## Background
City fire brigades need water on façades above the reach of their ladders, for hours at a time. We are a small firm that builds special aircraft to order for single brigades. We need a tethered firefighting drone: a quadcopter that takes a hose line up and draws its power from the ground.

## Goals
- Lift 200 kg, which covers cable, hose, water and nozzle, and work 100 m up.
- Weigh 120 kg empty, with everything that stays aboard.
- Take off from a patch of 4 × 4 m.
- Stow within 1.5 m wide, 2.2 m long and 1.1 m high, and then stand unaided on a slope of 8 degrees.
- Two people make it ready without tools.
- If one motor or the ground supply fails, it lands under control; the hose may be dropped. If all thrust is lost, its fall is braked.
- Show the pilot the view ahead and below, and sense obstacles all round and above.

## Constraints
- The ground supply exists: 1,500 V DC, up to 93 kW at the aircraft, through a 12 mm cable of 0.25 kg/m with earth and fibre.
- The hose has a 40 mm bore, weighs 0.25 kg/m dry and hangs from a textile sling.
- Protection to IP55; air up to 40 °C.
- 60 aircraft a year. Works cost at most €70,000 without the ground station, and at most €25,000 of tooling for the type.
- We are a light-alloy machine shop. Our largest printed piece is 330 × 250 × 200 mm, and we have no welder certified for aircraft structure.

---

## What a full hose asks

A metre of line weighs 1.26 kg of water (π/4 × 0.04² × 1,000), 0.25 of hose and 0.25 of cable. At 100 m that is 176 kg, which leaves 24 for sling and nozzle.

The empty mass is the hard target. The battery (18 kg), six converter stages (6 × 2.75 = 16.5 kg) and eight stators with magnets (8 × 2.12 = 17 kg) already take 51 kg. All pieces together come to about 139 kg, an estimate still to be weighed. I therefore size for 339 kg:

- laden hover: 339 × 9.81 / 4 = 831 N an arm
- gusts, at 1.6 times that: 1,330 N an arm

## One rotor or two on each arm

| Within 4 m | One 1.9 m rotor | Two 1.57 m rotors, stacked |
|---|---|---|
| Disc area | 11.3 m² | 7.8 m² |
| Ideal power, T^1.5/√(2ρA) | 36 kW | 44 kW |
| Torque a motor, laden hover | about 80 N m | about 40 N m |
| One motor stops | the arm drops | its partner carries on |

The single rotor saves power but can't survive a dead motor. The pair wins.

With losses the shafts need about 61 kW, an estimate for the rotor stand. At 1,850 rpm that is 61,000 / 8 / 194 = 39 N m a rotor. The motors give 50 N m continuously and 90 at peak, directly, without gears. Torque runs from magnet ring through cap to blade hub, so the shaft carries only thrust and bending. A 6204 bearing takes the thrust, 665 N in gusts if the pair shares it evenly, about a tenth of its static rating. The cap is also the motor's fan.

## Four arms into a van

| Way to stow | Verdict |
|---|---|
| Arms lift off | power plugs to mate in spray at every call |
| Arms fold down | the front joint is 675 mm up and the rotor axis 760 mm beyond it: it meets the ground |
| Arms fold back | leads stay connected; chosen |

Front arms turn 110 degrees and rear arms 55. Folded, the aircraft is about 1.25 m wide, 1.97 m long and 0.97 m high. Printed heels behind the rear feet hold up the tail-heavy folded load.

## A joint that must not open

In gusts the rear hinge sees 1,330 N × 0.82 m = 1.09 kN m. Its bushes stand about 70 mm apart, so if the pin takes it all, each carries 15.6 kN, or 47 MPa on 20 × 16.5 mm. The 60 × 54 mm carbon tube sees 1,330 × 700 / 7,290 = 128 MPa at the socket's end. The screw holes 26 mm further in raise the stress locally; that has to be worked out, and a proof load must confirm it.

A latch frame swings over an undercut hook. An eccentric lever draws it shut and stops 20 degrees past centre, and a spring plunger pins the lever. The socket closes on two screws on disc springs, so 0.1 mm of wear costs the latch only about 8% of its preload. Two sensors on each arm must agree before the motors start. A ball lock pin holds the folded arm.

## High voltage above a wet street

Two sealed converters of 45 kW each step 1,500 V down to 75 V. Hover takes about 68 kW, or 910 A, on aluminium bars of 60 × 8 mm (1.9 A/mm² clear of the bolt holes). Fuses, contactors and bare terminals stand in a sealed hood in the middle bay. An interlock loop stops the converters before any high-voltage contact parts.

An 18-cell, 45 Ah battery joins the bars. Once the hook has dropped the hose, the bare aircraft draws about 260 A: 45 / 260 h is 10 minutes. With 25 kg of cable still hanging it draws 260 × (164 / 139)^1.5 = 333 A, which leaves 8 minutes. The cable plug parts at 800 N, against 245 N of hanging cable.

Each motor controller has a pair of 25 mm² leads through the hinge. Two loose turns in the tube give the slack for folding.

Two 12 V supplies meet on the hub board, which feeds the hook's release. A plain diode there could run at 145 °C of its 150: at 0.5 V and 6.8 A it loses 3.4 W. A MOSFET of 10 mΩ, driven as an ideal diode, loses 6.8² × 0.01 = 0.46 W, so each supply has one.

## A frame without welds

A welded tube frame would be light, but we can't certify it. Two channel beams are bolted to milled cross members and forks. Deck, door, bulkhead and tray close the middle bay into a torsion box. Under its front edge the load hangs on a gimbal that swings 30 degrees each way, with a load cell, a downward camera and a 500 kg release hook.

The parachute is bolted to the rear cross member. With the hose dropped and the cable still hanging it has 139 + 25 = 164 kg to brake. One for 140 kg would be 24 short, so ours is rated for 180. It weighs 4.25 kg, and its box is 360 mm long.

## Sixty a year

| Pieces | Material | Process and what it asks |
|---|---|---|
| Side beams | 6061 | extruded section, sawn and milled |
| Forks, sockets, cross members, motor mounts, blade hubs | 7075-T6 | milled; mostly 6.5 mm inside corners |
| Motor bases, caps | 6061 | turned, then milled |
| Hinge pins | stainless 420 | turned, hardened, ground |
| Motor shafts | 42CrMo4 | turned, ground |
| Skids | 6061 tube, 32 × 2 | bent |
| Trays, bulkheads, door, deck | 5052, 1.5 and 2 mm | laser-cut, then brushed to round the edges, which hands can reach once the packs are out; all but the deck bent |
| Converter sinks | 6063 | sawn section, skived fins |
| Covers, housings, seats | PA12 | printed; nose in three pieces, tail and radome in two |
| Controller guards | ASA | moulded, 3 degrees of draft |
| Radar roof | ASA | thermoformed |

The tooling limit settles the covers: 60 sets can't pay for injection moulds. Only the guard, a large piece at 480 a year, earns one. Left forks are right forks turned over, and one socket serves all four arms.

Bought: blades, tubes, stators, magnets, controllers, converter stages, battery, contactors, sensors, parachute and hook.

## Building and serving it

Beams, cross members and forks go together first. The converter tray is built on the bench with its bars and hood, then lifted in. Skids, hanger and finished arms follow, then electronics and covers. Converters and battery drop onto blind-mating plugs and are held by two thumb screws each, so they lift out by hand. Propellers go on last.

## Check against the brief

| Target | Verdict |
|---|---|
| 200 kg | to be tested; 39 of 50 N m in hover |
| 100 m up | to be tested with the lift; the line takes 176 of the 200 kg |
| 120 kg empty | missed: about 139 kg |
| 4 × 4 m | met: 3.47 × 3.33 m over the tips |
| Stowed size | met: 1.25 × 1.97 × 0.97 m |
| 8 degree slope | to be tested; about 10 expected with the packs out |
| Two people, no tools | to be tested; levers, plungers and pins work by hand |
| One motor fails | to be tested; the bare aircraft needs 341 N an arm, or 402 with the cable, and one rotor gives about 415 N in laden hover |
| Supply fails | to be tested; 8 minutes of reserve with the cable hanging |
| Braked fall | to be tested; the parachute is rated for 180 kg, against 139 + 25 = 164 kg with the cable |
| Views and obstacles | to be tested; two cameras, laser scanner, and radar under a plastic roof |
| 1,500 V, 93 kW | to be tested; 90 kW / 0.97 = 92.8 kW at most, if the converters lose no more than 3% |
| Cable and hose | met: the breakaway plug takes the 12 mm cable; open for the sling: the hook's gap is 32 mm, and the buyer has to give the sling's width |
| IP55 | missed by the motors: their 5 mm air slots let in dust and the 1 mm test wire of IP5X. They rely on varnish and drain slots; they must be enclosed, unless the buyer agrees to open ones. The rest is to be tested |
| 40 °C | to be tested; controller cases may reach 86 °C, and their maker has to confirm that they may |
| 60 a year | the processes suit it; capacity to be tested |
| €70,000 and €25,000 | not costed; served by prints, shared pieces and a single injection mould. Pieces, assembly and all tools must be priced before release |
| Print size, no welding | met: the longest print, the converter lid, is 328 × 153 × 91 mm, within 330 × 250 × 200; nothing we make is welded |

Still open:

- The arms' first mode, about 1,000 to 1,400 rpm, covers the bare hover. Blades come in matched pairs, and each arm runs its two rotors on either side of its own mode. Those modes must be measured, and the split speeds proven in flight.
- The 1.6 thrust peak needs the battery's help and loads the contactors about 5% over their 60 s rating, for 10 s at most. Their maker's overload curve must allow it, or larger ones go in.
- Folded rotors can touch each other or the radar drum, so the motors are locked out then. Nothing in the model holds the rotors still yet; a strap or clip must be added.
- The guards have sharp inside corners, which need radii before the mould is cut.

## To be done next

The empty mass and the open motors hold up the release, and both are the buyer's to settle: will 139 kg do, and motors short of IP55? Saving 19 kg would cost reserve or lift, as battery, converters and motors weigh most. If the buyer holds to 120 kg, I have to work out how much of each to give up. The model that follows has no such saving.

design.py (build123d, millimetres) builds the pieces and their assembly, and ends with product, the parts list, where each made piece names the folder of its shop programs. Its other words: bodies: what moves as one, the first standing still; joins: how the copies of a body hold; joints: a tree, each at 0 in the pose drawn; stops: copies that meet at the end of a range; cables: drawn only; order: each copy with the way it comes from, and how far; show: about six seconds of the product at work; carries: the load of its use; yearly: how many are made in a year; spec: the ratings, loads, sizes and flows of such a product; drives: what moves each axis; tools: tool points with their payload; balances: it walks, flies, swims or balances. Part 1 of 6:

FILE: design.py
"""Tethered firefighting drone: a coaxial quadcopter with folding arms, for 200 kg of payload. The nose points to -y."""
import math
from functools import cache

from build123d import *


# Airframe. Beams, trays and covers are drawn about the airframe's own origin: on the floor, under its middle.
WEB_X, WEB, FLANGE, FLANGE_W = 177, 3, 6, 30  # side beam: outer face, web, flanges
BEAM_LOW, BEAM_TOP, BEAM_STEP = 624, 770, (-314, 722)  # the beam steps down under the nose
BEAM_WAY = (16, 52, 36)  # wire way through the web: from the arm's root, length, height
RAIL_X = 162  # line of the screws in the beam's flanges
SWEEP = 32  # arms, ahead of and behind abeam
FRONT, REAR = -1, 1
ROOT_Y = {FRONT: -397, REAR: 413}  # where an arm's axis leaves the beam
ARM_Z = {FRONT: 675, REAR: 719}
FORK_L = {FRONT: 152, REAR: 62}  # beam to stop face
REACH = {FRONT: 760, REAR: 820}  # stop face to rotor axis
FOLD = {FRONT: 110, REAR: 55}  # both pairs fold backward
CROSS_U, CROSS_WEB, CROSS_WALL, CROSS_END = (-46, 10), 3, 6, 10  # cross member; u runs from the arm's root toward the bays
CROSS_LID_HOLES, CROSS_LID_THREAD = [(45 * k, z) for k in range(-3, 4) for z in (-41, 41)], 8  # a lid closes it into a box
ROOT_BOLTS, ROOT_DOWEL, PAD_BOLT, ROOT_BOLT_Z = (-34, -8), -21, 48, 26
COVER_HOLES = [(x, u) for x in (-100, 100) for u in (-33, -3)]  # in the cross member's top
HUB_HOLES = [(x, y) for x in (-80, 80) for y in (-20, 20)]  # about the cross member's middle
UNIT_HOLES = [(x, z) for x in (-55, 55) for z in (-24, 24)]  # in its web, for flight computer or parachute
CROSS_MID, CHIN_HOLE, CROSS_WAY = sum(CROSS_U) / 2, 74, (26, 16)

# Arm hinge: x runs outward from the stop face, y toward the pin
BLOCK_W, BLOCK_H = 80, 88
PIN_Y, PIN_D, PIN_BORE, LUG_R, LUG_Z, LUG_TAIL = 46, 20, 13, 19, 28, 28
BUSH_D, BUSH_L, BUSH_FLANGE, KNUCKLE = 23, 16.5, (30, 1.5), 26.4
PIN_HEAD, PIN_GROOVE, PIN_SET_SCREW = (25, 3), (19, 1.3), 8  # the groove is for a circlip DIN 471
PLUNGER_D, PLUNGER_L, PLUNGER_PIN = 10, 17, 5  # index plunger M10 x 1
# A ball lock pin goes through both lugs' tails and the folded arm's lobe, and is parked in the same hole in flight. 1 g on the pod asks 3.8 kN of its 28
STOW_D, STOW_GRIP, STOW_TIP, STOW_AT, LOBE = 8, 90, 8, (20, 16), (12, 24)
PAD_U, PAD_T, ROOT_THREAD = 58, 24, 15  # the fork's bolting pad
FORK_POCKET, FORK_WAY, FORK_WAY_Y = {FRONT: (78, 33), REAR: (21, 21)}, (56, 36), 5  # depths of pocket and lug gap; wire way
FORK_HOLLOW = {FRONT: (78, (0, 34), 56), REAR: (36, (-34, 2), 76)}  # beside and behind the pocket: depth, limits across, height
SOCKET_WAY, GUIDE_WALL = 52, 3
SOCKET_L, SOCKET_ROOT, COLLAR, SOCKET_SCREW, SOCKET_BEVEL = 120, 28, (80, 108), 94, 76
CUTTER_R = 6.5  # inside corners of milled pieces
LATCH_PIVOT, CAM_PIVOT, LATCH_PIN = (14, -50), (-24, -52), 6
LATCH_Y, LATCH_Z, LATCH_LEG, LATCH_BAR = (-57, -45), 26, 6.5, (-43.5, -37.5)
LATCH_SWING = 30
CAM_R, CAM_THROW, CAM_PAST, UNDERCUT = 8, 3, 20, 25  # the lever shuts 20 degrees past centre, under a hook that draws the frame in
HOOK_TOP, LEVER_Y, LEVER_PAD, HALL_X, MAGNET_SEAT = -58, (-65.5, -61), 30, -4.5, (5.1, 2.2)
LEVER_BACK, LEVER_RELIEF, TAIL_W, CATCH_Y, CATCH_LUG = -120, (6.2, -36), 18, -47, 16  # the tail ends in a safety catch, whose knob lifts it with 25 N
CATCH_RAMP, CATCH_LAND = 30, 4  # as the lever shuts, a ramp pushes the catch back with 22 N at the tail, and it drops into its hole
CATCH_SENSOR, CATCH_SENSE, CATCH_LEAD_X = (4, 25), 0.6, 66  # an inductive switch sees the pin's tip only when that is home
# The open arm stops on two screws, each on a stack of disc springs: 580 N a stack and 0.9 kN in the latch, which 0.1 of wear lowers by 8%
STOP_GAP, STOP_SCREWS, STOP_HEAD, STOP_LIFT, STACK_D, STACK_H = 0.5, [(-32, -36), (-32, 36)], 6, 0.4, (6.2, 12.5), 4.8
CLIP_Z = 2 * (LATCH_Z + LATCH_LEG) + 0.95  # latch pin, from its head to the far side of its groove
POST_X, POST_LEAD, POST_D, POST_H, POST_SCREW, POST_THREAD, ANTENNA_D, ANTENNA_H = -70, 4, 54, 66, 33, 9, 34, 51

# Pod: x runs inboard from the rotor axis
TUBE_D, TUBE_WALL, BOND = 60, 3, 0.1
MOUNT_H, MOUNT_L, MOUNT_W, MOUNT_END, MOUNT_BOLT, SLEEVE_D, SLEEVE_FLAT = 84, 152, 144, 158, 120, 68, 66
MOUNT_WALL, MOUNT_BACK, MOUNT_SPOKE, MOUNT_BOSS = 2, 6, 2.5, 10
PANEL_SIZE, PANEL_SCREWS, PANEL_WINDOW = (72, 76, 1.6), [(x, z) for x in (-31, 31) for z in (-33, 33)], (20, 52, 19)  # a cover on each side of the mount
PANEL_GAP, LOUVRES, LOUVRE = 3, (-25, -18), (52, 3)  # cooling air enters round its edge and under its two ribs
ESC_X, ESC_Y, ESC_SIZE, ESC_HOLES = 236, 36, (132, 8, 110), (56, 44)
ESC_POTTING, ESC_PLAY, ESC_BOSS = (100, 11), 1, (8, 15)  # its potted side reaches in between the saddles, round the tube; a boss takes the supply plug's screw
ESC_FIN, ESC_FINS, ESC_FIN_PITCH = (0.4, 13), 39, 2.5  # skived fins: thickness and height
# Each controller's two plugs, each held by a screw. Their contacts: length of the nose, the pins' diameter and length, and their places
SUPPLY_PLUG, SUPPLY_X, SUPPLY_PINS, SUPPLY_GRIP = (56, 26, 34), 20, (6, 10, 26, (-14, 14)), 10
PHASE_PLUG, PHASE_AT, PHASE_PINS, PHASE_EAR = (44, 22, 36), (8, 47), (16, 8, 16, (-12, 0, 12)), (12, 4)
SADDLE_T, SADDLE_THREAD, LEAD_X, LEAD_Z, LEAD_LANES, LEAD_WAY, LEAD_WAY_Z = 8, 10, 76, 49.5, (9.2, 0, -9.2), (34, 19, 5), 46
GUARD_X, GUARD_W, GUARD_H, GUARD_TIP, SNOUT_END = (164, 308), 126, 132, 330, 94
SNOUT_LOW, GUARD_GAP, DRAFT = 29, 0.2, 3
GUARD_VENT, GUARD_VENT_Y = (17, 11), 50  # over the controllers' fins
SKIN = 2.5  # wall of the covers

# Motor: z runs outward from the mount's face
MOTOR_PCD, SPIGOT_D, SPIGOT_H, BASE_D, BASE_H, BASE_FLOOR, BASE_SLOTS = 80, 56, 14, 160, 48, 5, 40
MOTOR_THREAD, BASE_WELL, BASE_GUTTER, BASE_GUTTER_Z, BASE_SLOT, BASE_AIR, LEAD_GAP = 13, (27.5, 51), (57, 73), 3, 5, 21, 34
TOP_BEARING, LOW_BEARING = (20, 47, 14), (20, 42, 12)  # 6204 and 6004, clearance C3
WAVE_WASHER, BASE_WEB, BASE_RECESS = (35, 41.6, 0.5, 2), (17.5, 2.5), (24.5, 25)  # the tail bearing floats, and this washer loads the pair with 75 N
TOP_BEARING_Z, CIRCLIP_GROOVE = 29, (49.5, 1.85)
STATOR_D, STATOR_BORE, STACK, TEETH, POLES, AIR_GAP = 151, 108, (16, 48), 36, 42, 0.5
BELL_D, BELL_BORE, BELL_Z, RIM_D = 164, 158, (14, 52), 182
CAP_Z, PILOT_D, HUB_PCD, SHAFT_FLANGE = (59, 62), 16, 40, (50, 51)
# The cap is the motor's fan. It draws air through the base's slots and between the coils, and through mount and base, and throws it out under its rim
VANES, VANE_T, VANE_R, VANE_Z, OUTLET_D, OUTLET_R = 10, 2.5, (32, 76), 53, 50, 89
COIL_GAP, COIL_GAP_R = 2, (60, 73)  # the air's way between the coils
PIVOT_X, PIVOT_D, HUB_TOP, WASHER_T, ROOT_T, ROOT_W, CLAMP_T, STOP_W = 42, 12, 78, 1, 16, 40, 6, 60
BLADE_BOLT_L, NUT_ROOM, HUB_NOTCH = 35, 21, ((7, 12), (16, 21))  # the bolt's shoulder goes right through the hub, and a lock nut seats on it
CLAMP_BOSS = (22, 16, 14)  # across, high, depth of its hollow
BLADE_PLAY, SPRING_SEAT = 0.2, (25.4, 0.9)  # a disc spring, pressed in by 0.5, holds each blade with 530 N
WASHER_Z = HUB_TOP + BLADE_PLAY
BLADE_Z, CLAMP_Z = WASHER_Z + WASHER_T + ROOT_T / 2, WASHER_Z + 2 * WASHER_T + ROOT_T
WING_Z, HUB_STEP = CLAMP_Z + CLAMP_T - BLADE_BOLT_L, PIVOT_X - NUT_ROOM / 2 - 3
# The blades have 25 inches of pitch: fully laden the rotors hover at about 1850 rpm, and they turn at 2400 at most. Their tips pass the antennas at 26.
# An arm's first mode lies between 1000 and 1400 rpm. Blades are bought as pairs matched to 70 g mm, which at resonance leaves 23 N m at the hinge, a quarter of the latch's
# preload; and each arm skips 8% of speed round its own mode, measured on the stand, by running one rotor above and the other below it.
BLADE = [(36, 32, 0, 14), (64, 48, 4, 15), (100, 76, 12, 14), (150, 102, 17, 14), (210, 120, 18, 13.5), (300, 124, 16, 12.5), (415, 116, 12.5, 10.5),
         (530, 102, 10, 8.5), (640, 84, 8.5, 6), (712, 58, 7.5, 4), (745, 24, 7, 2)]  # from the pivot: chord, pitch angle, thickness
CAMBER = 0.05  # of the chord
ROTOR_ANGLES = (65, -42, 15, 3, -15, -20, -30, -88)  # upper and lower: front left, front right, rear left, rear right

# Skids: in their own plane, x along the aircraft and y up from the feet
SKID_D, SKID_WALL, SKID_BEND, SPLAY = 32, 2, 64, 12
SHOE_T, SHOE_L, SOLE_T, FOOT_PAD = 5, 46, 3, (24, 70)  # the rubber pads are half round
HEEL_L, HEEL_W = 170, 22  # folded, and with its packs out, the aircraft stands on a slope of 10 degrees
LEG_X, LEG_Y, LEG_KNEE, FOOT_Y, ARCH = 170, 325, 511, (250, 476), (84, 207)
LEG_BOSS, LEG_BOSS_L, LEG_STOP, LEG_EAR, LEG_BOLTS = 42, 72, 10, 36, (30, 56)
LEG_FLANGE, LEG_BEVEL, LEG_BORE = (94, 12), 20, SKID_D + 0.3
SADDLE_EDGE, BRACE_PLUG, YOKE_W, YOKE_X, YOKE_END = 11, 36, 42, (-8, 21), 8  # a brace end's yoke is bolted fore and aft, through the leg's neutral fibre
BRACE_Z, BRACE_W, BRACE_WALL, BRACE_SHOULDER, BRACE_SCREW, BRACE_BOLTS = {FRONT: 482, REAR: 304}, 25, 2, 62, 80, {FRONT: (6, -50), REAR: (12, -10)}

# Bays
BAY_X, TRAY_T, TRAY_R = 146, 2, 3
TRAY_Y, TRAY_Z, TRAY_FLANGE_Y, TRAY_X, TRAY_SCREWS = (-318, 108), 490, -270, 157, (-250, -165, 12, 50, 92)
WELL_Y, WELL_Z, WELL_SCREWS = (110, 272), 378, (142, 200, 256)  # the battery's tray
# Door, bulkhead and deck close the middle bay into a box. With it the frame twists by 15 mm for 100 N at a rotor, and rings at 8 Hz
SHEET_T, SHEET_R, LIP, LIP_HOLE, RIVET_HOLE, CLINCH_HOLE = 1.5, 1.5, 20, 11, 4.1, 6.4
BOX_Y, BOX_NECK, DOOR_NOTCH, DECK_T, DECK_EAR, DECK_SCREW, EYE_X = (0.5, 90), 136, (76, 516), 2, 62, 22, 166
PACK_W, PACK_D, PACK_H, PACK_Z, PACK_Y = 288, 153, 276, 524, (-237, -80)  # 45 kW converters
PLATE_T, TOP_T, SINK_L, SINK_Y, SINK_WALL, SINK_THREAD, SEAM = 3, 1.5, 216.5, (52, 54), 2.8, 12, 0.1
FINS, FIN_PITCH, FIN_T, FIN_H, FIN_Z, SINK_BOSS = 82, 3.5, 0.4, 22, (67, 197), 11  # skived fins, between the two rows of the stages' screws
PACK_SCREWS = [(x, y) for x in (-136, 136) for y in (-38, 38)]
STAGE_W, STAGE_X, STAGE_HOLES, FAN_X, FAN_HOLES, FAN_LEAD_D, FAN_LEAD_X = 85, (-86, 0, 86), (59, 211), 66, 52.5, 12, 2.5
BREATHER_Y = 30  # a membrane breather in the top plate, under the lid, lets the sealed case warm and cool at the outside's pressure
STAGE_BAR, STAGE_STUD_Z, PLUG_STUDS = (196, (20, 51), 4), 44, [(x, 28) for x in (-40, 40)]  # 200 A from each stage to the plug
PLUG_SIZE, PLUG_HOLE, PLUG_WAY, SOCKET_SIZE, SOCKET_BOSS, SOCKET_EAR = (140, 48, 33), 63, (104, 34), (112, 48, 12.5), (64, 24, 14), 80
BAY_CONTACTS = [(x, y, d, length) for xs, y, d, length in (((-22, 22), 0, 14, 12), ((-7, 7), -5, 4, 12), ((0,), 5, 4, 12), ((-7, 7), 7, 2, 6)) for x in xs]  # 75 V, 1500 V, earth, pilots
GUIDE_PINS, GUIDE_L = ((-44, 10), (44, 12)), 30  # unlike, so a converter goes in one way only; they catch it 16 before its contacts
LUG_T, LUG_AXIS, LUG_L = 3, 6, 34
SEAT_T, SEAT_SCREWS = 3, [(x, y) for x in (-130, 130) for y in (-16, 16)]
EAR_X, EAR_T, HANDLE_H, HANDLE_BAR = 156, 8, 36, 8
PAD_SIZE, PAD_FIT, PAD_X = (20, 50, 6), 4, 129  # the packs stand on foam, which their thumb screws squeeze by a third
BATTERY_Y, BATTERY_D, MID_BAY_Y = 194, 160, 37
BAR_W, BAR_T, BAR_X, BAR_Z, BAR_Y, BAR_TONGUE = 60, 8, 42, 502, {1: 26, -1: 58}, (40, -112)  # bus bars, for 1200 A: 1 is plus, -1 minus
FUSE_X, FUSE_T, FUSE_BAR_T, MINUS_X, ROW_Z, ROW_PITCH = (14, 65), 2, 10, 32, 642, 28  # a row of lugs for each pair of motors
CONTACTOR_X, CONTACTOR_Z, CONTACTOR_SIZE, CONTACTOR_STUD, CONTACTOR_HOLE = (17, 72), 600, (54, 52), 14, 18
HOOD_X, HOOD_Z, HOOD_BACK, HOOD_WALL, HOOD_RIM, HOOD_POST, ENTRY_D, GASKET_T = 104, (528, 762), 632, 2, 6, 14, 20, (3, 2)  # gasket: free and fitted
HOOD_PLAY, HOOD_LAP, HOOD_PORT, HOOD_PORT_D = 0.3, 4, (86, 62), 10  # round the bars, under the floor's cover; a grommet on the right and a breather on the left
HOOD_LAND = (12, 4)  # a flange round its open back takes the sealant, and stiffens floor and sides
POST_HEAD, FLANGE_NUT = (16, 6, 2), (14, 10, 6)  # a terminal's nut, DIN 6923 M6, bears on bar or lug with 4 kN and 33 MPa; its post only keeps it from turning
TERMINAL_CAP, CAP_GRIP, PRECHARGE_AT, PRECHARGE_SIZE = (24, 8), 0.3, (-75, 600), (40, 56, 18)
PRECHARGE_LANE, PRECHARGE_LEADS = -7, 22  # its leads pass between minus bar and contactor
SWITCH_Y, SWITCH_Z, SWITCH_STUD, SWITCH_PITCH, SWITCH_HOLE, FLOOR_HOLE_Y = (90, 112), 570, 546, 24, 45, 99  # battery changeover
SWITCH_X, BLADE_SIZE = 72, (30, 4, 30)  # it covers the bulkhead's windows, and its blades are dead while the battery is out
AUX_X, AUX_SIZE, AUX_HOLE = 106, (48, 18, 60), 17  # the two 12 V converters
ARMING_AT, ARMING_HOLE = (120, 420), 14  # y and z, on the battery tray's left wall
RAIL_COVER_Y, RAIL_COVER_L, RAIL_COVER_SCREW, RAIL_NOTCH = (-158.5, 115.5), 272, 120, (66, 15)

# Belly. The keel hangs from the beams by two straps, and the hanger swings under it on a gimbal
KEEL_T, KEEL_END, KEEL_THREAD, STRAP_SIZE, STRAP_LOW, STRAP_HIGH = 12, (150, 497), 15, (30, 3), (469, 489), [(y, 640) for y in (-8, 8)]
ROLL_Z, GIMBAL_L, GIMBAL_W, GIMBAL_PLAY, GIMBAL_FLOOR, HANGER_SWING, HANGER_PIN, HANGER_EYE = 457, 46, 25, 0.2, 20, 30, 12, 13.5
LINK_W, LINK_L, LINK_NECK, CELL_L, CELL_STUD, CELL_GAP, JAM_NUT = 24, 110, 22, 58, 24, 7, (18, 6)
HOOK_BODY, HOOK_W, HOOK_H, HOOK_GAP, HOOK_BEAM, HOOK_PIVOT, HOOK_SWING = (44, 69), 60, 109, 32, 12, (-23, 0, -102), 80
SHROUD_SCREWS, SHROUD_NOTCH = (-31, -71), (16, -13)
TETHER_D, INLET_Y, INLET_D, BEARER, BEARER_RIVETS = 12, -128, 20, (280, 50, 25, 2), [(x, y) for x in (-128, 128) for y in (-12, 12)]
EARTH_LUG_T, EARTH_WASHER, LEAD_HOLE, FLOOR_WAY, FRONT_WAY = 1.7, (5.3, 10, 0.6), (34, 19, 5), (40, -37), (102, 508)

# Nose and covers: half outlines, as seen from the front, from above and from the side
NOSE_FRONT = [(60, 781), (181, 728), (181, 628), (73, 604)]
NOSE_PLAN = [(42, -578), (181, -452), (181, -318)]
NOSE_SIDE = [(-318, 604), (-550, 604), (-578, 690), (-540, 768), (-510, 781), (-318, 781)]
NOSE_SEAM = [(75, 600), (44, 690), (86, 768), (86, 790)]  # three prints, parted beside the creases
MAST_Y, MAST_D, MAST_H, MAST_SCREW, MAST_DECK, MAST_LAMP_Z, WINDOW_H = -458, 104, 164, 44, 136, 76, 13
MAST_SEAM, BEZEL = (18, 1.2, 0.6), (3.5, 1.5)  # the line round the mast's foot: height, width, depth; the frame over the camera's window: width, height
TAIL_FRONT = [(150, 804), (184, 772), (184, 640)]
TAIL_PLAN = [(184, 284), (184, 470), (118, 600)]
TAIL_SIDE = [(284, 640), (600, 640), (600, 785), (578, 804), (290, 804), (284, 798)]
TAIL_SCREW_Y, SKIRT_Z = 304, 728
CHUTE, CHUTE_LID = (200, 150, 360), 210  # wide, high, long; its lid lies behind the tail cover and opens upward
RADAR_D, RADAR_H, RADAR_PLATE_T, RADOME_D, RADOME_SCREW, RADAR_SCREW, RIBS = 280, 90, 4, 270, 123, 78, 8
ROOF_T, ROOF_LIP, ROOF_PLAY, ROOF_CROWN = 1.6, 8, 0.5, (60, 20)  # plastic, so that the radar sees upward; its drafted lip hangs over the radome's edge, on four bosses
CHIN_W, CHIN_H, CHIN_OUT, CHIN_LAMP_Z, PORT_AT = 124, 111, 28, 570, (151, 678)
PORT_PANEL, PORT_SHIFT, PORT_SUNK, PORT_SCREWS = (76, 58, 1.6), 8, 0.8, [(x, y) for x in (-24, 40) for y in (-23, 23)]  # the cover round the port lamp
SIDE_LAMP_Y, SIDE_LAMP_Z, SIDE_LAMP_OUT, SIDE_LAMP_SCREWS, SIDE_LAMP_LEAD = -68, (536, 583), 80, (-96, -44), -66
LENS_T, LAMP_BOARD, LAMP_HOLE, LAMP_DEPTH, BOARD_T = 3, (38, 18), 15, 8, 1.6
LENSES = {"front": (66, 26), "side": (66, 38), "mast": (106, 26), "port": (48, 48), "camera": (52, 22)}
HUB_BOARD, HUB_STANDOFF, D_SUB_HOLES = (176, 72), 8, {"arm": 25, "computer": 33.3}  # D-sub shells E and A
HUB_ROWS = {27: ((-54, -18, 18, 54), ("arm 1", "arm 3", "arm 4", "arm 2")),
            9: ((-73, -61, -47, -35, -24, -12, 0, 12, 24, 35, 47, 61, 73),
                ("parachute", "supply A", "arming", "side lamp", "status lamp", "front lamp", "altimeter", "converters", "hook", "amplifier", "contactors", "supply B", "radar")),
            -28: ((-68, -56, -44, -32, -4, 38, 67), ("port lamp", "mast lamp 1", "mast lamp 2", "scanner", "computer A", "computer B", "stop"))}
HUB_PORTS = {name: (x, y) for y, (places, names) in HUB_ROWS.items() for x, name in zip(places, names)}

PITCH = {3: 0.5, 4: 0.7, 5: 0.8, 6: 1, 8: 1.25, 10: 1.5, 12: 1.75, 20: 2.5}
CLEAR = {3: 3.4, 4: 4.5, 5: 5.5, 6: 6.6, 8: 9}
UP, DOWN = (Align.CENTER, Align.CENTER, Align.MIN), (Align.CENTER, Align.CENTER, Align.MAX)
X, Y, Z = Vector(1, 0, 0), Vector(0, 1, 0), Vector(0, 0, 1)
CUT, BOTH, LEFT, RIGHT = Mode.SUBTRACT, (-1, 1), -1, 1


def sin(angle):
    return math.sin(math.radians(angle))


def cos(angle):
    return math.cos(math.radians(angle))


def polar(radius, angle):
    return radius * cos(angle), radius * sin(angle)


def on(point, normal, along=None):
    """A place on a face: its z points out of the face."""
    return Location(Plane(origin=point, z_dir=normal, x_dir=along))


def mirrored(half):
    return half + [(-a, b) for a, b in half[::-1]]


def near(sketch, *points):
    return [sketch.vertices().sort_by_distance((*point, 0))[0] for point in points]


def block(x, y, z, mode=Mode.ADD):
    """A box between the given limits."""
    with Locations((sum(x) / 2, sum(y) / 2, sum(z) / 2)):
        Box(abs(x[1] - x[0]), abs(y[1] - y[0]), abs(z[1] - z[0]), mode=mode)


def drilled(d, depth):
    Cylinder(d / 2, depth, align=DOWN, mode=CUT)


def tapped(size, depth):
    """A blind thread; the tap drill goes three pitches further."""
    drilled(size, depth)
    drilled(size - PITCH[size], depth + 3 * PITCH[size])


def lead_in(d, size=0.5):
    Cone(d / 2, d / 2 + size, size, align=DOWN, mode=CUT)


def outline(points, inset=0):
    with BuildSketch() as sketch:
        Polygon(*points, align=None)
        if inset:
            offset(amount=-inset, kind=Kind.INTERSECTION)
    return sketch.sketch


def oblong(length, width, radius):
    with BuildSketch() as sketch:
        if length == width == 2 * radius:
            Circle(radius)
        else:
            RectangleRounded(length, width, radius)
    return sketch.sketch


def section(points):
    """Half the section of a round piece, as (radius, z)."""
    return Plane.XZ * outline(points)


def ring(inner, outer, z, mode=Mode.ADD):
    """A tube about z, between two radii and two heights."""
    revolve(section([(inner, z[0]), (outer, z[0]), (outer, z[1]), (inner, z[1])]), mode=mode)


# Sizes that follow from the ones above
HALF_W, HALF_H = BLOCK_W / 2, BLOCK_H / 2
CAM_CENTRE = Vector(CAM_PIVOT) + polar(CAM_THROW, CAM_PAST - UNDERCUT)
CAM_TOUCH = CAM_CENTRE + polar(CAM_R, -UNDERCUT)
LATCH_HEEL = (-HALF_W - LATCH_PIVOT[1] - (LATCH_Y[1] - LATCH_PIVOT[1]) * cos(LATCH_SWING)) / sin(LATCH_SWING)
BAR_CORNER = Vector(CAM_PIVOT[0] - LATCH_BAR[1], CAM_PIVOT[1] - LATCH_Y[0])
BACK_OUT = CAM_R + CAM_THROW * cos(LEVER_BACK - CAM_PAST + UNDERCUT)  # the open lever stops with its back on the frame's bar
LEVER_SWING = 180 + LEVER_BACK + math.degrees(math.acos(BACK_OUT / BAR_CORNER.length) - math.atan2(BAR_CORNER.Y, BAR_CORNER.X))
CATCH_X = COLLAR[1] + 0.5
CATCH_TOP = LEVER_Y[1] + 0.7
RAMP_END = COLLAR[1] - (CATCH_Y - CATCH_LAND - CATCH_TOP) * sin(CATCH_RAMP) / cos(CATCH_RAMP)
STOP_SEAT = STOP_HEAD + STACK_H
FOOT_Z = (SKID_D / 2 + SOLE_T) * cos(SPLAY) + FOOT_PAD[0] / 2
SKID_H = (BEAM_LOW - FOOT_Z) / cos(SPLAY)
SKID_PATH = [(LEG_Y, SKID_H - LEG_STOP), (LEG_Y, LEG_KNEE), (FOOT_Y[1], 0), (FOOT_Y[0], 0), ARCH]
RAKE = math.degrees(math.atan2(FOOT_Y[1] - LEG_Y, LEG_KNEE))
BRACE_LEAN = math.degrees(math.asin(sin(SPLAY) * cos(RAKE)))
FLOOR_Z, ROOF_Z, DECK_Z = TRAY_Z + TRAY_T, NOSE_FRONT[0][1], TAIL_FRONT[0][1]
CROSS_Y = {end: ROOT_Y[end] - end * CROSS_MID for end in (FRONT, REAR)}
KEEL_Y = BOX_Y[0] + SHEET_T - LIP_HOLE
GIMBAL_STOP = (Rot(0, 0, HANGER_SWING) * Pos(GIMBAL_W / 2, -GIMBAL_FLOOR)).position  # where the edge of a slot's floor meets keel or link
EYE_SLOPE = (HANGER_EYE + GIMBAL_STOP.Y) / GIMBAL_STOP.X
ROWS = {pole: [ROW_Z + ROW_PITCH * (k + (pole > 0) / 2) for k in range(4)] for pole in BOTH}
FUSE_Y = BAR_Y[1] + BAR_T - FUSE_BAR_T
LID_Z = PLATE_T + SINK_L + TOP_T

# Places
ARMS = [(LEFT, FRONT), (RIGHT, FRONT), (LEFT, REAR), (RIGHT, REAR)]
OUTWARD = [Vector(side * cos(SWEEP), end * sin(SWEEP), 0) for side, end in ARMS]
STOP_FACES = [on(Vector(side * WEB_X, ROOT_Y[end], ARM_Z[end]) + way * FORK_L[end], Z, way) for (side, end), way in zip(ARMS, OUTWARD)]
HINGES = [place * Rot(180 * (side == LEFT), 0, 0) for (side, end), place in zip(ARMS, STOP_FACES)]  # the left pieces are the right ones turned over
PINS = [place * Pos(0, side * PIN_Y, 0) for (side, end), place in zip(ARMS, STOP_FACES)]
PODS = [place * Pos(REACH[end], 0, 0) * Rot(0, 0, 180) for (side, end), place in zip(ARMS, STOP_FACES)]
POD_HALVES = [pod * Rot(turn, 0, 0) for pod in PODS for turn in (0, 180)]
MOTORS = [half * Pos(0, 0, MOUNT_H / 2) for half in POD_HALVES]
LEVELS = [1, -1] * 4  # upper and lower
SPINS = [side * end * level for side, end in ARMS for level in (1, -1)]  # 1 turns anticlockwise, seen from above
ROTORS = [on(motor.position, Z * level, polar(1, angle)) for motor, level, angle in zip(MOTORS, LEVELS, ROTOR_ANGLES)]
PIVOTS = [rotor * Rot(0, 0, turn) * Pos(PIVOT_X, 0, 0) for rotor in ROTORS for turn in (0, 180)]
BLADES = [pivot * Pos(0, 0, BLADE_Z) * Rot(90 - 90 * LEVELS[k // 2], 0, 0) for k, pivot in enumerate(PIVOTS)]
CROSSES = {end: Pos(0, ROOT_Y[end], ARM_Z[end]) * Rot(0, 0, 90 + 90 * end) for end in (FRONT, REAR)}
SKIDS = {side: on((side * (LEG_X + SKID_H * sin(SPLAY)), 0, FOOT_Z), (cos(SPLAY), 0, side * sin(SPLAY)), Y) for side in BOTH}
LEGS = [Pos(side * LEG_X, end * LEG_Y, BEAM_LOW) * Rot(0, 0, 90 - 90 * side) for side, end in ARMS]
PACKS = [Pos(0, y, PACK_Z) for y in PACK_Y]
GIMBAL, HANGER = Pos(0, KEEL_Y, ROLL_Z), Pos(0, KEEL_Y, ROLL_Z - GIMBAL_L)
DOOR, REAR_WALL, FRONT_WALL = [on((0, y, 0), -Y, X) for y in (BOX_Y[0] + SHEET_T / 2, BOX_Y[1] - SHEET_T / 2, TRAY_Y[0] - SHEET_R - SHEET_T / 2)]
MAST, RADAR = Pos(0, MAST_Y, ROOF_Z), Pos(0, CROSS_Y[REAR], DECK_Z)
RAIL_COVERS = [Pos(0, y, BEAM_TOP) * Rot(0, 0, turn) * Pos(RAIL_X, 0, 0) for y in RAIL_COVER_Y for turn in (0, 180)]
CHEEK = (Vector(NOSE_PLAN[1]) - Vector(NOSE_PLAN[0])).normalized()
JAW = (Vector(0, *NOSE_SIDE[2]) - Vector(0, *NOSE_SIDE[1])).normalized()
PORT_LAMP = on((-NOSE_PLAN[0][0] - PORT_AT[0] * CHEEK.X, NOSE_PLAN[0][1] + PORT_AT[0] * CHEEK.Y, PORT_AT[1]), (-CHEEK.Y, -CHEEK.X, 0), (CHEEK.X, -CHEEK.Y, 0))
NOSE_WINDOW = on(Vector(0, *NOSE_SIDE[1]) + JAW * 22, X.cross(JAW), X)
FRONT_LAMP = on((0, ROOT_Y[FRONT] + CROSS_U[0] - CHIN_OUT, CHIN_LAMP_Z), -Y, X)
SIDE_LAMP = on((-BAY_X - TRAY_T - 0.6 * SIDE_LAMP_OUT, SIDE_LAMP_Y - 0.4 * SIDE_LAMP_OUT, SIDE_LAMP_Z[1]), (-1, -1, 0), (1, -1, 0))
MAST_LAMP = on((0, 2 - MAST_D / 2, MAST_LAMP_Z), -Y, Z)
LAMP_BOARDS = [lamp * Pos(x, 0, -LAMP_DEPTH) for lamp, x in ((FRONT_LAMP, 0), (SIDE_LAMP, 0), (PORT_LAMP, 0), (MAST * MAST_LAMP, -26), (MAST * MAST_LAMP, 26))]
LEG_AXIS = Rot(0, -SPLAY, 0)
STATUS_LAMPS = [on((-BAY_X - TRAY_T - SIDE_LAMP_OUT, SIDE_LAMP_Y + 6, SIDE_LAMP_Z[0] + 8), -X), LEGS[0] * LEG_AXIS * on((0, LEG_BOSS / 2, 5 - LEG_BOSS_L), Y, -X),
                NOSE_WINDOW * Pos(0, -16.5)]
HUB = Pos(0, CROSS_Y[FRONT], ARM_Z[FRONT] + HALF_H + HUB_STANDOFF)


def brace_end_place(side, end):
    """On the leg's axis at the brace's height: z up the leg, x inboard."""
    height = (BRACE_Z[end] - FOOT_Z) / cos(SPLAY)
    point = (SKIDS[side] * Pos(end * (FOOT_Y[1] - height * sin(RAKE) / cos(RAKE)), height)).position
    up = ((SKIDS[side] * Pos(end * LEG_Y, LEG_KNEE)).position - point).normalized()
    return on(point, up, -side * X - up * up.dot(-side * X))


BRACE_ENDS = [brace_end_place(side, end) for side, end in ARMS]
BRACE_AXES = [place * Rot(0, -BRACE_LEAN, 0) for place in BRACE_ENDS]
BRACE_L = {end: 2 * (abs(place.position.X) - BRACE_SHOULDER) for (side, end), place in zip(ARMS, BRACE_ENDS)}


# Arm hinges
def fork_point(end, out, u):
    """A point of a fork's plan, measured out from the beam and along it toward the bays."""
    return -FORK_L[end] + out * cos(SWEEP) - u * sin(SWEEP), -end * (out * sin(SWEEP) + u * cos(SWEEP))


def fork_foot(end, u, z):
    return on((*fork_point(end, 0, u), z), (-cos(SWEEP), end * sin(SWEEP), 0))


def tail_corner(end):
    """Where the stop face of the lug's tail leaves the lug."""
    return tuple((Pos(0, PIN_Y) * Rot(0, 0, FOLD[end]) * Pos(math.sqrt(LUG_R ** 2 - (PIN_Y - HALF_W) ** 2), HALF_W - PIN_Y)).position)[:2]


def stow_place(end):
    """Over the hole in the knuckle of the folded arm."""
    return Pos(0, PIN_Y) * Rot(0, 0, FOLD[end]) * Pos(STOW_AT)


def lobe_back():
    """From the top of the lobe, or of the lug's tail, back to where it runs into the eye; about the hinge's axis."""
    reach = Vector(LOBE)
    return [LOBE, polar(LUG_R, math.degrees(math.atan2(reach.Y, reach.X) + math.acos(LUG_R / reach.length)))]


def hook_face(y):
    return CAM_TOUCH.X + (y - CAM_TOUCH.Y) * sin(UNDERCUT) / cos(UNDERCUT), y


def make_fork(end):
    edge = HALF_W / cos(SWEEP)
    (pocket, notch), (hollow, across, height) = FORK_POCKET[end], FORK_HOLLOW[end]
    rib = (LATCH_BAR[0] - 7.5, -HALF_W), (LATCH_BAR[0] - 2.5, LATCH_Y[1]), (LATCH_BAR[1] - 1.5, LATCH_Y[1]), (LATCH_BAR[1] + 3.5, -HALF_W)
    with BuildPart() as fork:
        with BuildSketch() as plan:
            Polygon(fork_point(end, 0, -edge), fork_point(end, 0, edge), (0, -end * HALF_W), (0, end * HALF_W), align=None)
            Polygon(*[fork_point(end, out, u) for out, u in ((0, 20), (0, PAD_U), (PAD_T, PAD_U), (PAD_T, 20))], align=None)
            Polygon(*rib, align=None)  # the latch frame shuts on this rib
            with Locations(Pos(0, PIN_Y) * Rot(0, 0, FOLD[end])):  # the lug's tail stops the folded arm
                Circle(LUG_R)
                Polygon((0, HALF_W - PIN_Y), (LUG_TAIL, HALF_W - PIN_Y), (LUG_TAIL, LOBE[1]), *([(-6, LOBE[1]), (-6, 0)] if end == FRONT else lobe_back()), align=None)
            inside = fork_point(end, PAD_T, edge - PAD_T * sin(SWEEP) / cos(SWEEP)), rib[0], rib[-1], (0, PIN_Y - LUG_R), (-LUG_R, HALF_W - 1)
            fillet(near(plan, *inside), CUTTER_R)
            fillet(near(plan, fork_point(end, 0, -edge), fork_point(end, PAD_T, PAD_U)), 2)
            fillet(near(plan, tail_corner(end)), 2.6)
        extrude(amount=HALF_H, both=True)
        with BuildSketch() as hook:
            Polygon((-24, 2 - HALF_W), (-24, -HALF_W), hook_face(-HALF_W), hook_face(HOOK_TOP), (0, HOOK_TOP), (0, 2 - HALF_W), align=None)
            fillet(near(hook, hook_face(-HALF_W)), CUTTER_R)
            fillet(near(hook, hook_face(HOOK_TOP)), 1)
        extrude(amount=LATCH_Z - 1, both=True)
        with BuildSketch(Plane.YZ.offset(-pocket)):  # room for the wires' slack
            with Locations((-5.5, 0)):
                RectangleRounded(57, 76, 16)
        extrude(amount=pocket + 30, mode=CUT)
        with BuildSketch(Plane.YZ.offset(-hollow)):
            with Locations((sum(across) / 2, 0)):
                RectangleRounded(across[1] - across[0], height, 16)
        extrude(amount=hollow, mode=CUT)
        block((-notch, 30), (0, 90), (-LUG_Z, LUG_Z), CUT)
        with BuildSketch(Plane.YZ.offset(1 - pocket)):  # wire way to the beam
            with Locations((FORK_WAY_Y * end, 0)):
                RectangleRounded(*FORK_WAY, 10.5)
        extrude(amount=-120, mode=CUT)
        for way in BOTH:
            with Locations(on((0, PIN_Y, way * HALF_H), Z * way)):
                drilled(BUSH_D, HALF_H)
                lead_in(BUSH_D)
            with Locations(stow_place(end) * on((0, 0, way * HALF_H), Z * way)):
                drilled(STOW_D + 0.1, HALF_H - LUG_Z)
                lead_in(STOW_D + 0.1)
            with Locations(*[fork_foot(end, u, way * ROOT_BOLT_Z) for u in (*ROOT_BOLTS, PAD_BOLT)]):
                tapped(8, ROOT_THREAD)
            with Locations(fork_foot(end, ROOT_DOWEL, way * ROOT_BOLT_Z)):
                drilled(7.98, 12)
            if end == FRONT:  # either face may carry the antenna post
                with BuildSketch(Plane.XY.offset(way * HALF_H)) as lightening:
                    Polygon((-84, -28), (-84, 28), (-121, 28), (-121, -3), (-105, -28), align=None)
                    fillet(lightening.vertices(), CUTTER_R)
                extrude(amount=-way * 22, mode=CUT)
                with Locations(*[on((POST_X, y, way * HALF_H), Z * way) for y in (-POST_SCREW, POST_SCREW)]):
                    tapped(4, POST_THREAD)
                with Locations(on((POST_X + POST_LEAD, 0, way * HALF_H), Z * way)):
                    drilled(CLEAR[6], 10)
        with Locations(on((HALL_X, HOOK_TOP, 0), -Y)):
            drilled(6.1, 26)
    return fork.part


def make_front_fork():
    return make_fork(FRONT)


def make_rear_fork():
    return make_fork(REAR)


def make_arm_socket():
    waist = HALF_W - 5
    lobe = [(x, PIN_Y + y) for x, y in ((SOCKET_ROOT, LOBE[1]), *lobe_back())]
    side = [(STOP_GAP, HALF_W), (SOCKET_ROOT, HALF_W), (SOCKET_ROOT + 6, waist), (COLLAR[0] - 6, waist), (COLLAR[0], HALF_W), (COLLAR[1], HALF_W)]
    with BuildPart() as socket:
        with BuildSketch() as plan:
            Polygon(*side, *[(x, -y) for x, y in side[::-1]], align=None)
            fillet(near(plan, *[(x, way * y) for x, y in side[2:4] for way in BOTH]), CUTTER_R)
        extrude(amount=HALF_H, both=True)
        for way in BOTH:
            block((SOCKET_ROOT, COLLAR[0]), (-HALF_W, HALF_W), (way * (HALF_H - 4), way * HALF_H), CUT)
            with BuildSketch(Plane.XY.offset(way * KNUCKLE)):  # room for the fork's lugs
                with Locations((0, PIN_Y)):
                    Circle(LUG_R + 2)
                Polygon((-1, 19), (10, 30), (-1, 33), align=None)
            extrude(amount=way * HALF_H, mode=CUT)
        with BuildSketch() as eye:
            with Locations((0, PIN_Y)):
                Circle(LUG_R)
            Polygon((STOP_GAP, 15), (SOCKET_ROOT, 15), side[2], side[1], *lobe, (STOP_GAP, PIN_Y), align=None)
            fillet(near(eye, (0, PIN_Y - LUG_R), side[1], *lobe[:2]), CUTTER_R)
        extrude(amount=KNUCKLE, both=True)
        with BuildSketch(Plane.YZ.offset(SOCKET_ROOT)):  # bevels along the waist and collar
            Rectangle(160, 160)
            Rectangle(SOCKET_BEVEL, SOCKET_BEVEL, rotation=45, mode=CUT)
        extrude(amount=SOCKET_L, mode=CUT)
        with Locations(on((COLLAR[1], 0, 0), X)):
            Cylinder(SLEEVE_D / 2, SOCKET_L - COLLAR[1], align=UP)
        with BuildSketch() as ear:
            with Locations(LATCH_PIVOT):
                Circle(6)
                Rectangle(12, 11, align=(Align.CENTER, Align.MIN))
            with Locations((LATCH_PIVOT[0], -HALF_W)):
                Rectangle(26, 2, align=(Align.CENTER, Align.MIN))
            fillet(near(ear, *[(LATCH_PIVOT[0] + way * 6, -HALF_W) for way in BOTH]), CUTTER_R)
        extrude(amount=LATCH_Z - 0.3, both=True)
        with BuildSketch() as lug:  # for the safety catch
            Polygon((COLLAR[1], 2 - HALF_W), (COLLAR[0] + 4, 2 - HALF_W), (COLLAR[0] + 4, -HALF_W), (COLLAR[1] - CATCH_LUG, -HALF_W), (COLLAR[1] - CATCH_LUG, CATCH_TOP),
                    (RAMP_END, CATCH_TOP), (COLLAR[1], CATCH_Y - CATCH_LAND), align=None)
            fillet(near(lug, (COLLAR[1] - CATCH_LUG, -HALF_W)), CUTTER_R)
        extrude(amount=TAIL_W / 2, both=True)
        with Locations(on((SOCKET_L, 0, 0), X)):
            drilled(TUBE_D + 2 * BOND, SOCKET_L - SOCKET_ROOT)
            lead_in(TUBE_D + 2 * BOND, 1)
            drilled(SOCKET_WAY, SOCKET_L + 3)
        for way in BOTH:
            with Locations(on((0, PIN_Y, way * KNUCKLE), Z * way)):
                drilled(PIN_D, KNUCKLE)
                lead_in(PIN_D)
            with Locations(on((STOW_AT[0], PIN_Y + STOW_AT[1], way * KNUCKLE), Z * way)):
                drilled(STOW_D + 0.2, KNUCKLE)
                lead_in(STOW_D + 0.2)
            with Locations(on((SOCKET_SCREW, 0, way * HALF_H), Z * way)):
                drilled(6, HALF_H - TUBE_D / 2 + 1)
        with Locations(on((0, PIN_Y + LOBE[1], 0), Y)):
            drilled(6, LOBE[1])
        with Locations(on((COLLAR[1], CATCH_Y, 0), X)):
            drilled(PLUNGER_PIN + 0.3, 6)
            drilled(CATCH_SENSOR[0] + 0.1, CATCH_LUG + 2)
        with Locations(on((CATCH_LEAD_X, -waist, 0), -Y)):  # the switch's lead goes into the tube
            drilled(CATCH_SENSOR[0], waist)
        with Locations((*LATCH_PIVOT, 0)):
            Hole(LATCH_PIN / 2 + 0.05)
        with Locations(*[on((STOP_GAP, y, z), -X) for y, z in STOP_SCREWS]):
            drilled(6.2, SOCKET_ROOT)
            drilled(STACK_D[1] + 0.5, STOP_SEAT - STOP_GAP)
    return socket.part


def make_lead_guide():
    """Lines the socket's way; the leads run over its rounded mouth as the arm folds."""
    outer, length = SOCKET_WAY / 2 - BOND, SOCKET_ROOT - STOP_GAP
    with BuildPart() as guide:
        with BuildSketch(Plane.XZ) as wall:
            with Locations((outer, 0)):
                Rectangle(GUIDE_WALL, length, align=(Align.MAX, Align.MIN))
            fillet(wall.vertices().group_by(Axis.X)[0], GUIDE_WALL - 1)
        revolve()
    return guide.part


PIN_SHANK, PIN_CLIP = PIN_D / 2 - 0.015, -BLOCK_H - 0.2  # f7 in the bushes
PIN_END = PIN_CLIP - 4
PIN_OUTLINE = [(PIN_SHANK - 1, PIN_END), (PIN_SHANK, PIN_END + 1), (PIN_SHANK, 0), (PIN_HEAD[0] / 2, 0), (PIN_HEAD[0] / 2, PIN_HEAD[1] - 0.5), (PIN_HEAD[0] / 2 - 0.5, PIN_HEAD[1])]


def make_hinge_pin():
    with BuildPart() as pin:
        revolve(section([(PIN_BORE / 2, PIN_END), *PIN_OUTLINE, (PIN_BORE / 2, PIN_HEAD[1])]))
        ring(PIN_GROOVE[0] / 2, PIN_D, (PIN_CLIP - PIN_GROOVE[1], PIN_CLIP), CUT)
    return pin.part

def make_latch_frame():
    heel = LATCH_PIVOT[0] + LATCH_HEEL
    with BuildPart() as frame:
        with BuildSketch(Plane.XZ.offset(-LATCH_Y[1])) as face:
            with Locations((LATCH_BAR[0], 0)):
                Rectangle(heel - LATCH_BAR[0], 2 * (LATCH_Z + LATCH_LEG), align=(Align.MIN, Align.CENTER))
            fillet(face.vertices().group_by(Axis.X)[0], 5)
            with Locations((LATCH_BAR[1], 0)):
                Rectangle(80, 2 * LATCH_Z, align=(Align.MIN, Align.CENTER), mode=CUT)
        extrude(amount=LATCH_Y[1] - LATCH_Y[0])
        with Locations(LATCH_PIVOT, CAM_PIVOT):
            Hole(LATCH_PIN / 2)
    return frame.part


def make_latch_lever():
    (top, under), end, inner = LEVER_Y, CATCH_X + PLUNGER_L, CATCH_Y + TAIL_W / 2
    back = CAM_CENTRE + polar(CAM_R, LEVER_BACK)
    relief, throat = [CAM_CENTRE + polar(CAM_R + share * LEVER_RELIEF[0], LEVER_RELIEF[1]) for share in (0.5, 1)]
    ledge = CAM_CENTRE.X + math.sqrt((CAM_R + LEVER_RELIEF[0]) ** 2 - (HOOK_TOP - CAM_CENTRE.Y) ** 2)
    with BuildPart() as lever:
        with BuildSketch() as profile:
            Polygon(back, (back.X + (back.Y - top) * sin(LEVER_BACK) / cos(LEVER_BACK), top), (end, top), (end, inner), (CATCH_X, inner), (CATCH_X, under), (4, under), (-1, HOOK_TOP),
                    (ledge, HOOK_TOP), throat, CAM_CENTRE, align=None)
            fillet(near(profile, (CATCH_X, under), (4, under), (end, top)), LEVER_RELIEF[0] / 2)
            with Locations(relief):  # room for the hook's tip
                Circle(LEVER_RELIEF[0] / 2, mode=CUT)
            with Locations(CAM_CENTRE):
                Circle(CAM_R)
            with Locations(CAM_PIVOT):
                Circle(LATCH_PIN / 2 + 0.05, mode=CUT)
        extrude(amount=LATCH_Z - 0.5, both=True)
        for way in BOTH:
            block((LEVER_PAD, end), (top, inner), (way * TAIL_W / 2, way * LATCH_Z), CUT)
        with Locations(on((HALL_X, HOOK_TOP, 0), Y)):  # pocket for the lock magnet
            drilled(*MAGNET_SEAT)
        with Locations(on((end, CATCH_Y, 0), X)):
            drilled(PLUNGER_D, PLUNGER_L)
    return lever.part


def make_antenna_post():
    with BuildPart() as post:
        with BuildSketch():  # the foot covers the fork's pocket
            with Locations((-28, 0)):
                RectangleRounded(52, 62, 8)
            SlotCenterToCenter(2 * POST_SCREW, 13, rotation=90)
        extrude(amount=3)
        revolve(section([(0, 0), (POST_D / 2, 0), (POST_D / 2, POST_H - 4), (POST_D / 2 - 4, POST_H), (0, POST_H)]))
        inside, mouth = POST_D / 2 - SKIN, ANTENNA_D / 2 - 1
        revolve(section([(0, 4), (inside, 4), (inside, POST_H - 12), (mouth, POST_H - 6), (mouth, POST_H), (0, POST_H)]), mode=CUT)
        with Locations((0, -POST_SCREW, 3), (0, POST_SCREW, 3)):
            drilled(CLEAR[4], 3)
        with Locations((POST_LEAD, 0, 4)):
            drilled(CLEAR[6], 4)
    return post.part


# Pods
def make_motor_mount():
    half, corner = (MOUNT_L / 2, MOUNT_W / 2), 36
    quarter = [(half[0], half[1] - corner), (half[0] - corner, half[1])]
    with BuildPart() as mount:
        with BuildSketch() as plan:
            Polygon(*mirrored([(x, -y) for x, y in quarter[::-1]] + quarter), align=None)
            fillet([v for v in plan.vertices() if v.X < half[0] - 1], 14)
        extrude(amount=MOUNT_H / 2, both=True)
        with BuildSketch(Plane.YZ.offset(half[0])):
            Circle(SLEEVE_D / 2)
            Rectangle(SLEEVE_FLAT, SLEEVE_D, mode=Mode.INTERSECT)
        extrude(amount=MOUNT_END - half[0])
        with BuildSketch() as pockets:  # a spoked wheel inside
            add(offset(plan.sketch_local, -MOUNT_WALL, mode=Mode.PRIVATE))
            with Locations((half[0] - MOUNT_BACK, 0)):
                Rectangle(20, MOUNT_W, align=(Align.MIN, Align.CENTER), mode=CUT)
            Circle(SPIGOT_D / 2 + MOUNT_SPOKE, mode=CUT)
            with PolarLocations(MOTOR_PCD / 2, 6, 30):
                Rectangle(1.2 * MOTOR_PCD, MOUNT_SPOKE, mode=CUT)
                Circle(MOUNT_BOSS / 2, mode=CUT)
            offset(amount=-CUTTER_R)
            offset(amount=CUTTER_R)
        extrude(amount=MOUNT_H / 2, both=True, mode=CUT)
        for way in BOTH:
            with Locations(on((0, 0, way * MOUNT_H / 2), Z * way, X)):
                drilled(SPIGOT_D, MOUNT_H / 2)
                lead_in(SPIGOT_D)
                with PolarLocations(MOTOR_PCD / 2, 6, 30):
                    tapped(6, MOTOR_THREAD)
            with Locations(on((0, way * half[1], 0), Y * way, X)):
                with Locations(*PANEL_SCREWS):
                    drilled(2.4, MOUNT_WALL + 1)
            with BuildSketch(Plane.XZ.offset(way * half[1])):  # the motors draw air through these
                with GridLocations(2 * PANEL_WINDOW[2], 0, 2, 1):
                    RectangleRounded(*PANEL_WINDOW[:2], CUTTER_R)
            extrude(amount=-way * (MOUNT_WALL + 1), mode=CUT)
        with Locations(on((MOUNT_END, 0, 0), X)):
            drilled(TUBE_D + 2 * BOND, MOUNT_END - half[0])
            lead_in(TUBE_D + 2 * BOND, 1)
        with Locations(on((MOUNT_BOLT, 0, 0), Y)):
            Hole(CLEAR[6] / 2)
    return mount.part


def make_mount_cover():
    length, height, thickness = PANEL_SIZE
    with BuildPart() as cover:
        extrude(oblong(length, height, 3), thickness)
        with Locations(*[(0, y, thickness) for y in LOUVRES]):
            Box(length - 4, LOUVRE[1], 1.2, align=UP)
            with Locations((0, -LOUVRE[1])):
                Box(*LOUVRE, thickness, align=DOWN, mode=CUT)
        with Locations(*PANEL_SCREWS):
            Cylinder(3.5, PANEL_GAP, align=DOWN)
            Hole(1.6)
    return cover.part


def make_controller_saddle():
    top = GUARD_H / 2 - SKIN
    half = [(22, -top), (ESC_Y, -50), (ESC_Y, 50), (22, top)]
    with BuildPart() as saddle:
        with BuildSketch() as face:
            Polygon(*mirrored(half), align=None)
            fillet(face.vertices(), 3)
            Circle(TUBE_D / 2 + 0.15, mode=CUT)
            with Locations((0, LEAD_WAY_Z), (0, -LEAD_WAY_Z)):  # way for the phase leads
                RectangleRounded(*LEAD_WAY, mode=CUT)
        extrude(amount=SADDLE_T / 2, both=True)
        with Locations(*[on((side * ESC_Y, way * ESC_HOLES[1], 0), X * side) for side in BOTH for way in BOTH]):
            tapped(4, SADDLE_THREAD)
        with Locations(*[on((0, way * top, 0), Y * way) for way in BOTH]):
            drilled(4, 10)
    return saddle.part


GUARD_SLOTS = [ESC_X - 32 + 21 * k for k in range(5)]


def guard_form(rows):
    """A drafted hood through rows of x, half width, height and bevel."""
    lean, sections = sin(DRAFT) / cos(DRAFT), []
    for x, half_w, top, bevel in rows:
        shoulder = half_w - (top - bevel) * lean
        sections.append(Plane.YZ.offset(x) * outline(mirrored([(half_w, 0), (shoulder, top - bevel), (shoulder - bevel, top)])))
    start, end = rows[0][0], rows[-1][0]
    with BuildPart() as form:
        loft(sections, ruled=True)
        with BuildSketch(Plane.XZ):
            Polygon((start, 0), (end, 0), (end - GUARD_H * lean, GUARD_H), (start + GUARD_H * lean, GUARD_H), align=None)
        extrude(amount=GUARD_W, both=True, mode=Mode.INTERSECT)
    return form.part


def guard_shell(wall):
    rows = [(GUARD_X[0] + wall, GUARD_W / 2, GUARD_H / 2, 10), (GUARD_X[1] - wall / 2, GUARD_W / 2, GUARD_H / 2, 10), (GUARD_TIP - wall, 45, 40, 17)]
    with BuildPart() as shell:
        add(guard_form([(x, half_w - wall, top - wall, bevel - 0.6 * wall) for x, half_w, top, bevel in rows]))
        with BuildSketch(Plane.XY.offset(GUARD_H / 2 - wall)):  # sunk panel
            with Locations((ESC_X + 6, 0)):
                RectangleRounded(76 + 2 * wall, 84 + 2 * wall, 5 + wall)
        extrude(amount=-1, mode=CUT)
    return shell.part


def guard_snout(wall):
    """It roofs the phase leads."""
    return guard_form([(SNOUT_END - 2 * wall, 25 - wall, 58 - wall, 5 - 0.6 * wall), (GUARD_X[0] + 8 + wall, 31 - wall, 63 - wall, 5 - 0.6 * wall)])


def guard_hollow():
    """All that is open from below: the rooms, the underside of the snout, and the arches over the tube."""
    with BuildPart() as hollow:
        add(guard_snout(0))
        split(bisect_by=Plane.XY.offset(SNOUT_LOW), keep=Keep.BOTTOM)
        add([guard_shell(SKIN), guard_snout(SKIN)])
        with Locations(on((GUARD_X[0] - 1, 0, 0), X)):
            Cylinder(TUBE_D / 2 + 1, GUARD_TIP, align=UP)
    return hollow.part


def make_controller_guard():
    top = GUARD_H / 2
    with BuildPart() as guard:
        add([guard_shell(0), guard_snout(0)])
        add(guard_hollow(), mode=CUT)
        split(bisect_by=Plane.XY.offset(GUARD_GAP))
        with BuildSketch(Plane.XZ):  # cooling slots
            with Locations(*[(x, 22) for x in GUARD_SLOTS]):
                RectangleRounded(15, 28, 2)
        extrude(amount=GUARD_W, both=True, mode=CUT)
        with BuildSketch(Plane.XY.offset(top - 12)):  # the downwash reaches the controllers' fins through these
            with Locations(*[(x, way * GUARD_VENT_Y) for x in GUARD_SLOTS for way in BOTH]):
                RectangleRounded(*GUARD_VENT, 2)
        extrude(amount=13, taper=-DRAFT, mode=CUT)
        with Locations(*[(ESC_X + way * ESC_HOLES[0], 0, top) for way in BOTH]):
            drilled(CLEAR[4], SKIN)
    return guard.part


# Motors
BEARING_TOP, MAIN_SEAT, TAIL_SEAT = TOP_BEARING_Z + TOP_BEARING[2], TOP_BEARING[1] / 2 - 0.015, LOW_BEARING[1] / 2 + 0.01  # P7, which grips when hot, and G7
WEB_Z = LOW_BEARING[2] - SPIGOT_H + WAVE_WASHER[3] - 0.2  # the washer, 4 high when free, sits under this web
BASE_OUTLINE = [(BASE_D / 2, 0), (BASE_D / 2, 12), (BASE_GUTTER[0], 12), (BASE_GUTTER[0], STACK[0]), (STATOR_BORE / 2 - 0.02, STACK[0]),
                (STATOR_BORE / 2 - 0.02, BASE_H - 0.5), (STATOR_BORE / 2 - 0.52, BASE_H)]
BASE_BORE = [(MAIN_SEAT + 0.5, BASE_H), (MAIN_SEAT, BASE_H - 0.5), (MAIN_SEAT, TOP_BEARING_Z), (TAIL_SEAT, TOP_BEARING_Z), (TAIL_SEAT, WEB_Z + BASE_WEB[1]), (BASE_WEB[0], WEB_Z + BASE_WEB[1])]
TAIL_BORE = [(BASE_WEB[0], WEB_Z), (TAIL_SEAT, WEB_Z), (TAIL_SEAT, 0.5 - SPIGOT_H), (TAIL_SEAT + 0.5, -SPIGOT_H)]
BASE_SPIGOT = [(SPIGOT_D / 2 - 0.56, -SPIGOT_H), (SPIGOT_D / 2 - 0.06, 0.5 - SPIGOT_H), (SPIGOT_D / 2 - 0.06, 0)]
SLOT_ANGLES = [k * 360 / BASE_SLOTS for k in range(2, BASE_SLOTS - 1)]
BASE_AIR_HOLES = [polar(MOTOR_PCD / 2, angle) for angle in (60, 120, 240, 300)]  # over the mount's pockets that have a window


def make_motor_base():
    with BuildPart() as base:
        revolve(section(BASE_OUTLINE + BASE_BORE + TAIL_BORE + BASE_SPIGOT))
        ring(BASE_WEB[0], BASE_RECESS[0], (BASE_FLOOR, BASE_RECESS[1]), CUT)
        ring(*BASE_WELL, (BASE_FLOOR, BASE_H), CUT)
        ring(*BASE_GUTTER, (BASE_GUTTER_Z, 12), CUT)  # room for the winding heads and their air
        with Locations((0, 0, BEARING_TOP)):
            Cylinder(CIRCLIP_GROOVE[0] / 2, CIRCLIP_GROOVE[1], align=UP, mode=CUT)
        block((62, 90), (-LEAD_GAP / 2, LEAD_GAP / 2), (BASE_GUTTER_Z, 12), CUT)  # way out for the phase leads
        with Locations(*[Rot(0, 0, angle) * Pos(76, 0, BASE_GUTTER_Z) for angle in SLOT_ANGLES]):  # air inlets, and drains
            Box(14, BASE_SLOT, 10, align=UP, mode=CUT)
        with Locations((0, 0, BASE_FLOOR)):
            with PolarLocations(MOTOR_PCD / 2, 6, 30):
                drilled(CLEAR[6], BASE_FLOOR)
            with Locations(*BASE_AIR_HOLES):
                drilled(BASE_AIR, BASE_FLOOR)
    return base.part


SHAFT_R, SHAFT_END, SHAFT_RELIEF = TOP_BEARING[0] / 2, -23, (9.2, -14.5, -12)  # the seats are ground to k5
SHAFT_OUTLINE = [(SHAFT_R - 1, SHAFT_END), (SHAFT_R, SHAFT_END + 1), (SHAFT_R, BEARING_TOP), (13, BEARING_TOP), (13, SHAFT_FLANGE[1]), (SHAFT_FLANGE[0] / 2, SHAFT_FLANGE[1])]
PILOT_TOP = CLAMP_Z + 3  # the pilot guides the bell before its magnets reach the stator, and centres hub and clamp
SHAFT_PILOT = [(SHAFT_FLANGE[0] / 2, CAP_Z[0]), (PILOT_D / 2 - 0.015, CAP_Z[0]), (PILOT_D / 2 - 0.015, PILOT_TOP - 1), (PILOT_D / 2 - 1, PILOT_TOP)]
SHAFT_BORE, BELL_SCREWS = 12, [(way * HUB_PCD / 2, 0) for way in BOTH]


def make_motor_shaft():
    with BuildPart() as shaft:
        revolve(section([(SHAFT_BORE / 2, SHAFT_END), *SHAFT_OUTLINE, *SHAFT_PILOT, (SHAFT_BORE / 2, PILOT_TOP)]))
        ring(SHAFT_RELIEF[0], SHAFT_R + 1, SHAFT_RELIEF[1:], CUT)
        with PolarLocations(HUB_PCD / 2, 4, 45):
            Hole(3)
        with Locations(*BELL_SCREWS):
            Hole(2.5)
    return shaft.part


SPACER = (20.2, 25, TOP_BEARING_Z + SPIGOT_H - LOW_BEARING[2])


def make_bearing_spacer():
    with BuildPart() as spacer:
        Cylinder(SPACER[1] / 2, SPACER[2], align=UP)
        Hole(SPACER[0] / 2)
    return spacer.part


RING_BORE = [(BELL_BORE / 2 + 0.5, BELL_Z[1]), (BELL_BORE / 2, BELL_Z[1] - 0.5), (BELL_BORE / 2, STACK[0] - 1), (77.5, STACK[0] - 1), (77.5, BELL_Z[0])]


def make_flux_ring():
    with BuildPart() as ring:
        revolve(section([(BELL_D / 2, BELL_Z[0]), (BELL_D / 2, BELL_Z[1]), *RING_BORE]))
    return ring.part


CAP_SPIGOT = [(BELL_BORE / 2 - 0.52, 48.5), (BELL_BORE / 2 - 0.02, 49), (BELL_BORE / 2 - 0.02, BELL_Z[1]), (BELL_D / 2, BELL_Z[1]), (BELL_D / 2, VANE_Z + 0.5), (RIM_D / 2 - 3, VANE_Z + 0.5),
              (RIM_D / 2, CAP_Z[0])]
CAP_CROWN = [(RIM_D / 2, 61), (RIM_D / 2 - 2, CAP_Z[1]), (72, 64), (69, 64)]
CAP_DISH = [CAP_CROWN[-1], (67, CAP_Z[1]), (PILOT_D / 2, CAP_Z[1])]
CAP_HOLLOW = [(VANE_R[1], 48.5), (VANE_R[1], VANE_Z), (VANE_R[0], VANE_Z), (VANE_R[0], CAP_Z[0]), (PILOT_D / 2, CAP_Z[0])]
FAN_ANGLES, VANE_CORNER = [k * 360 / VANES for k in range(VANES)], 4.1
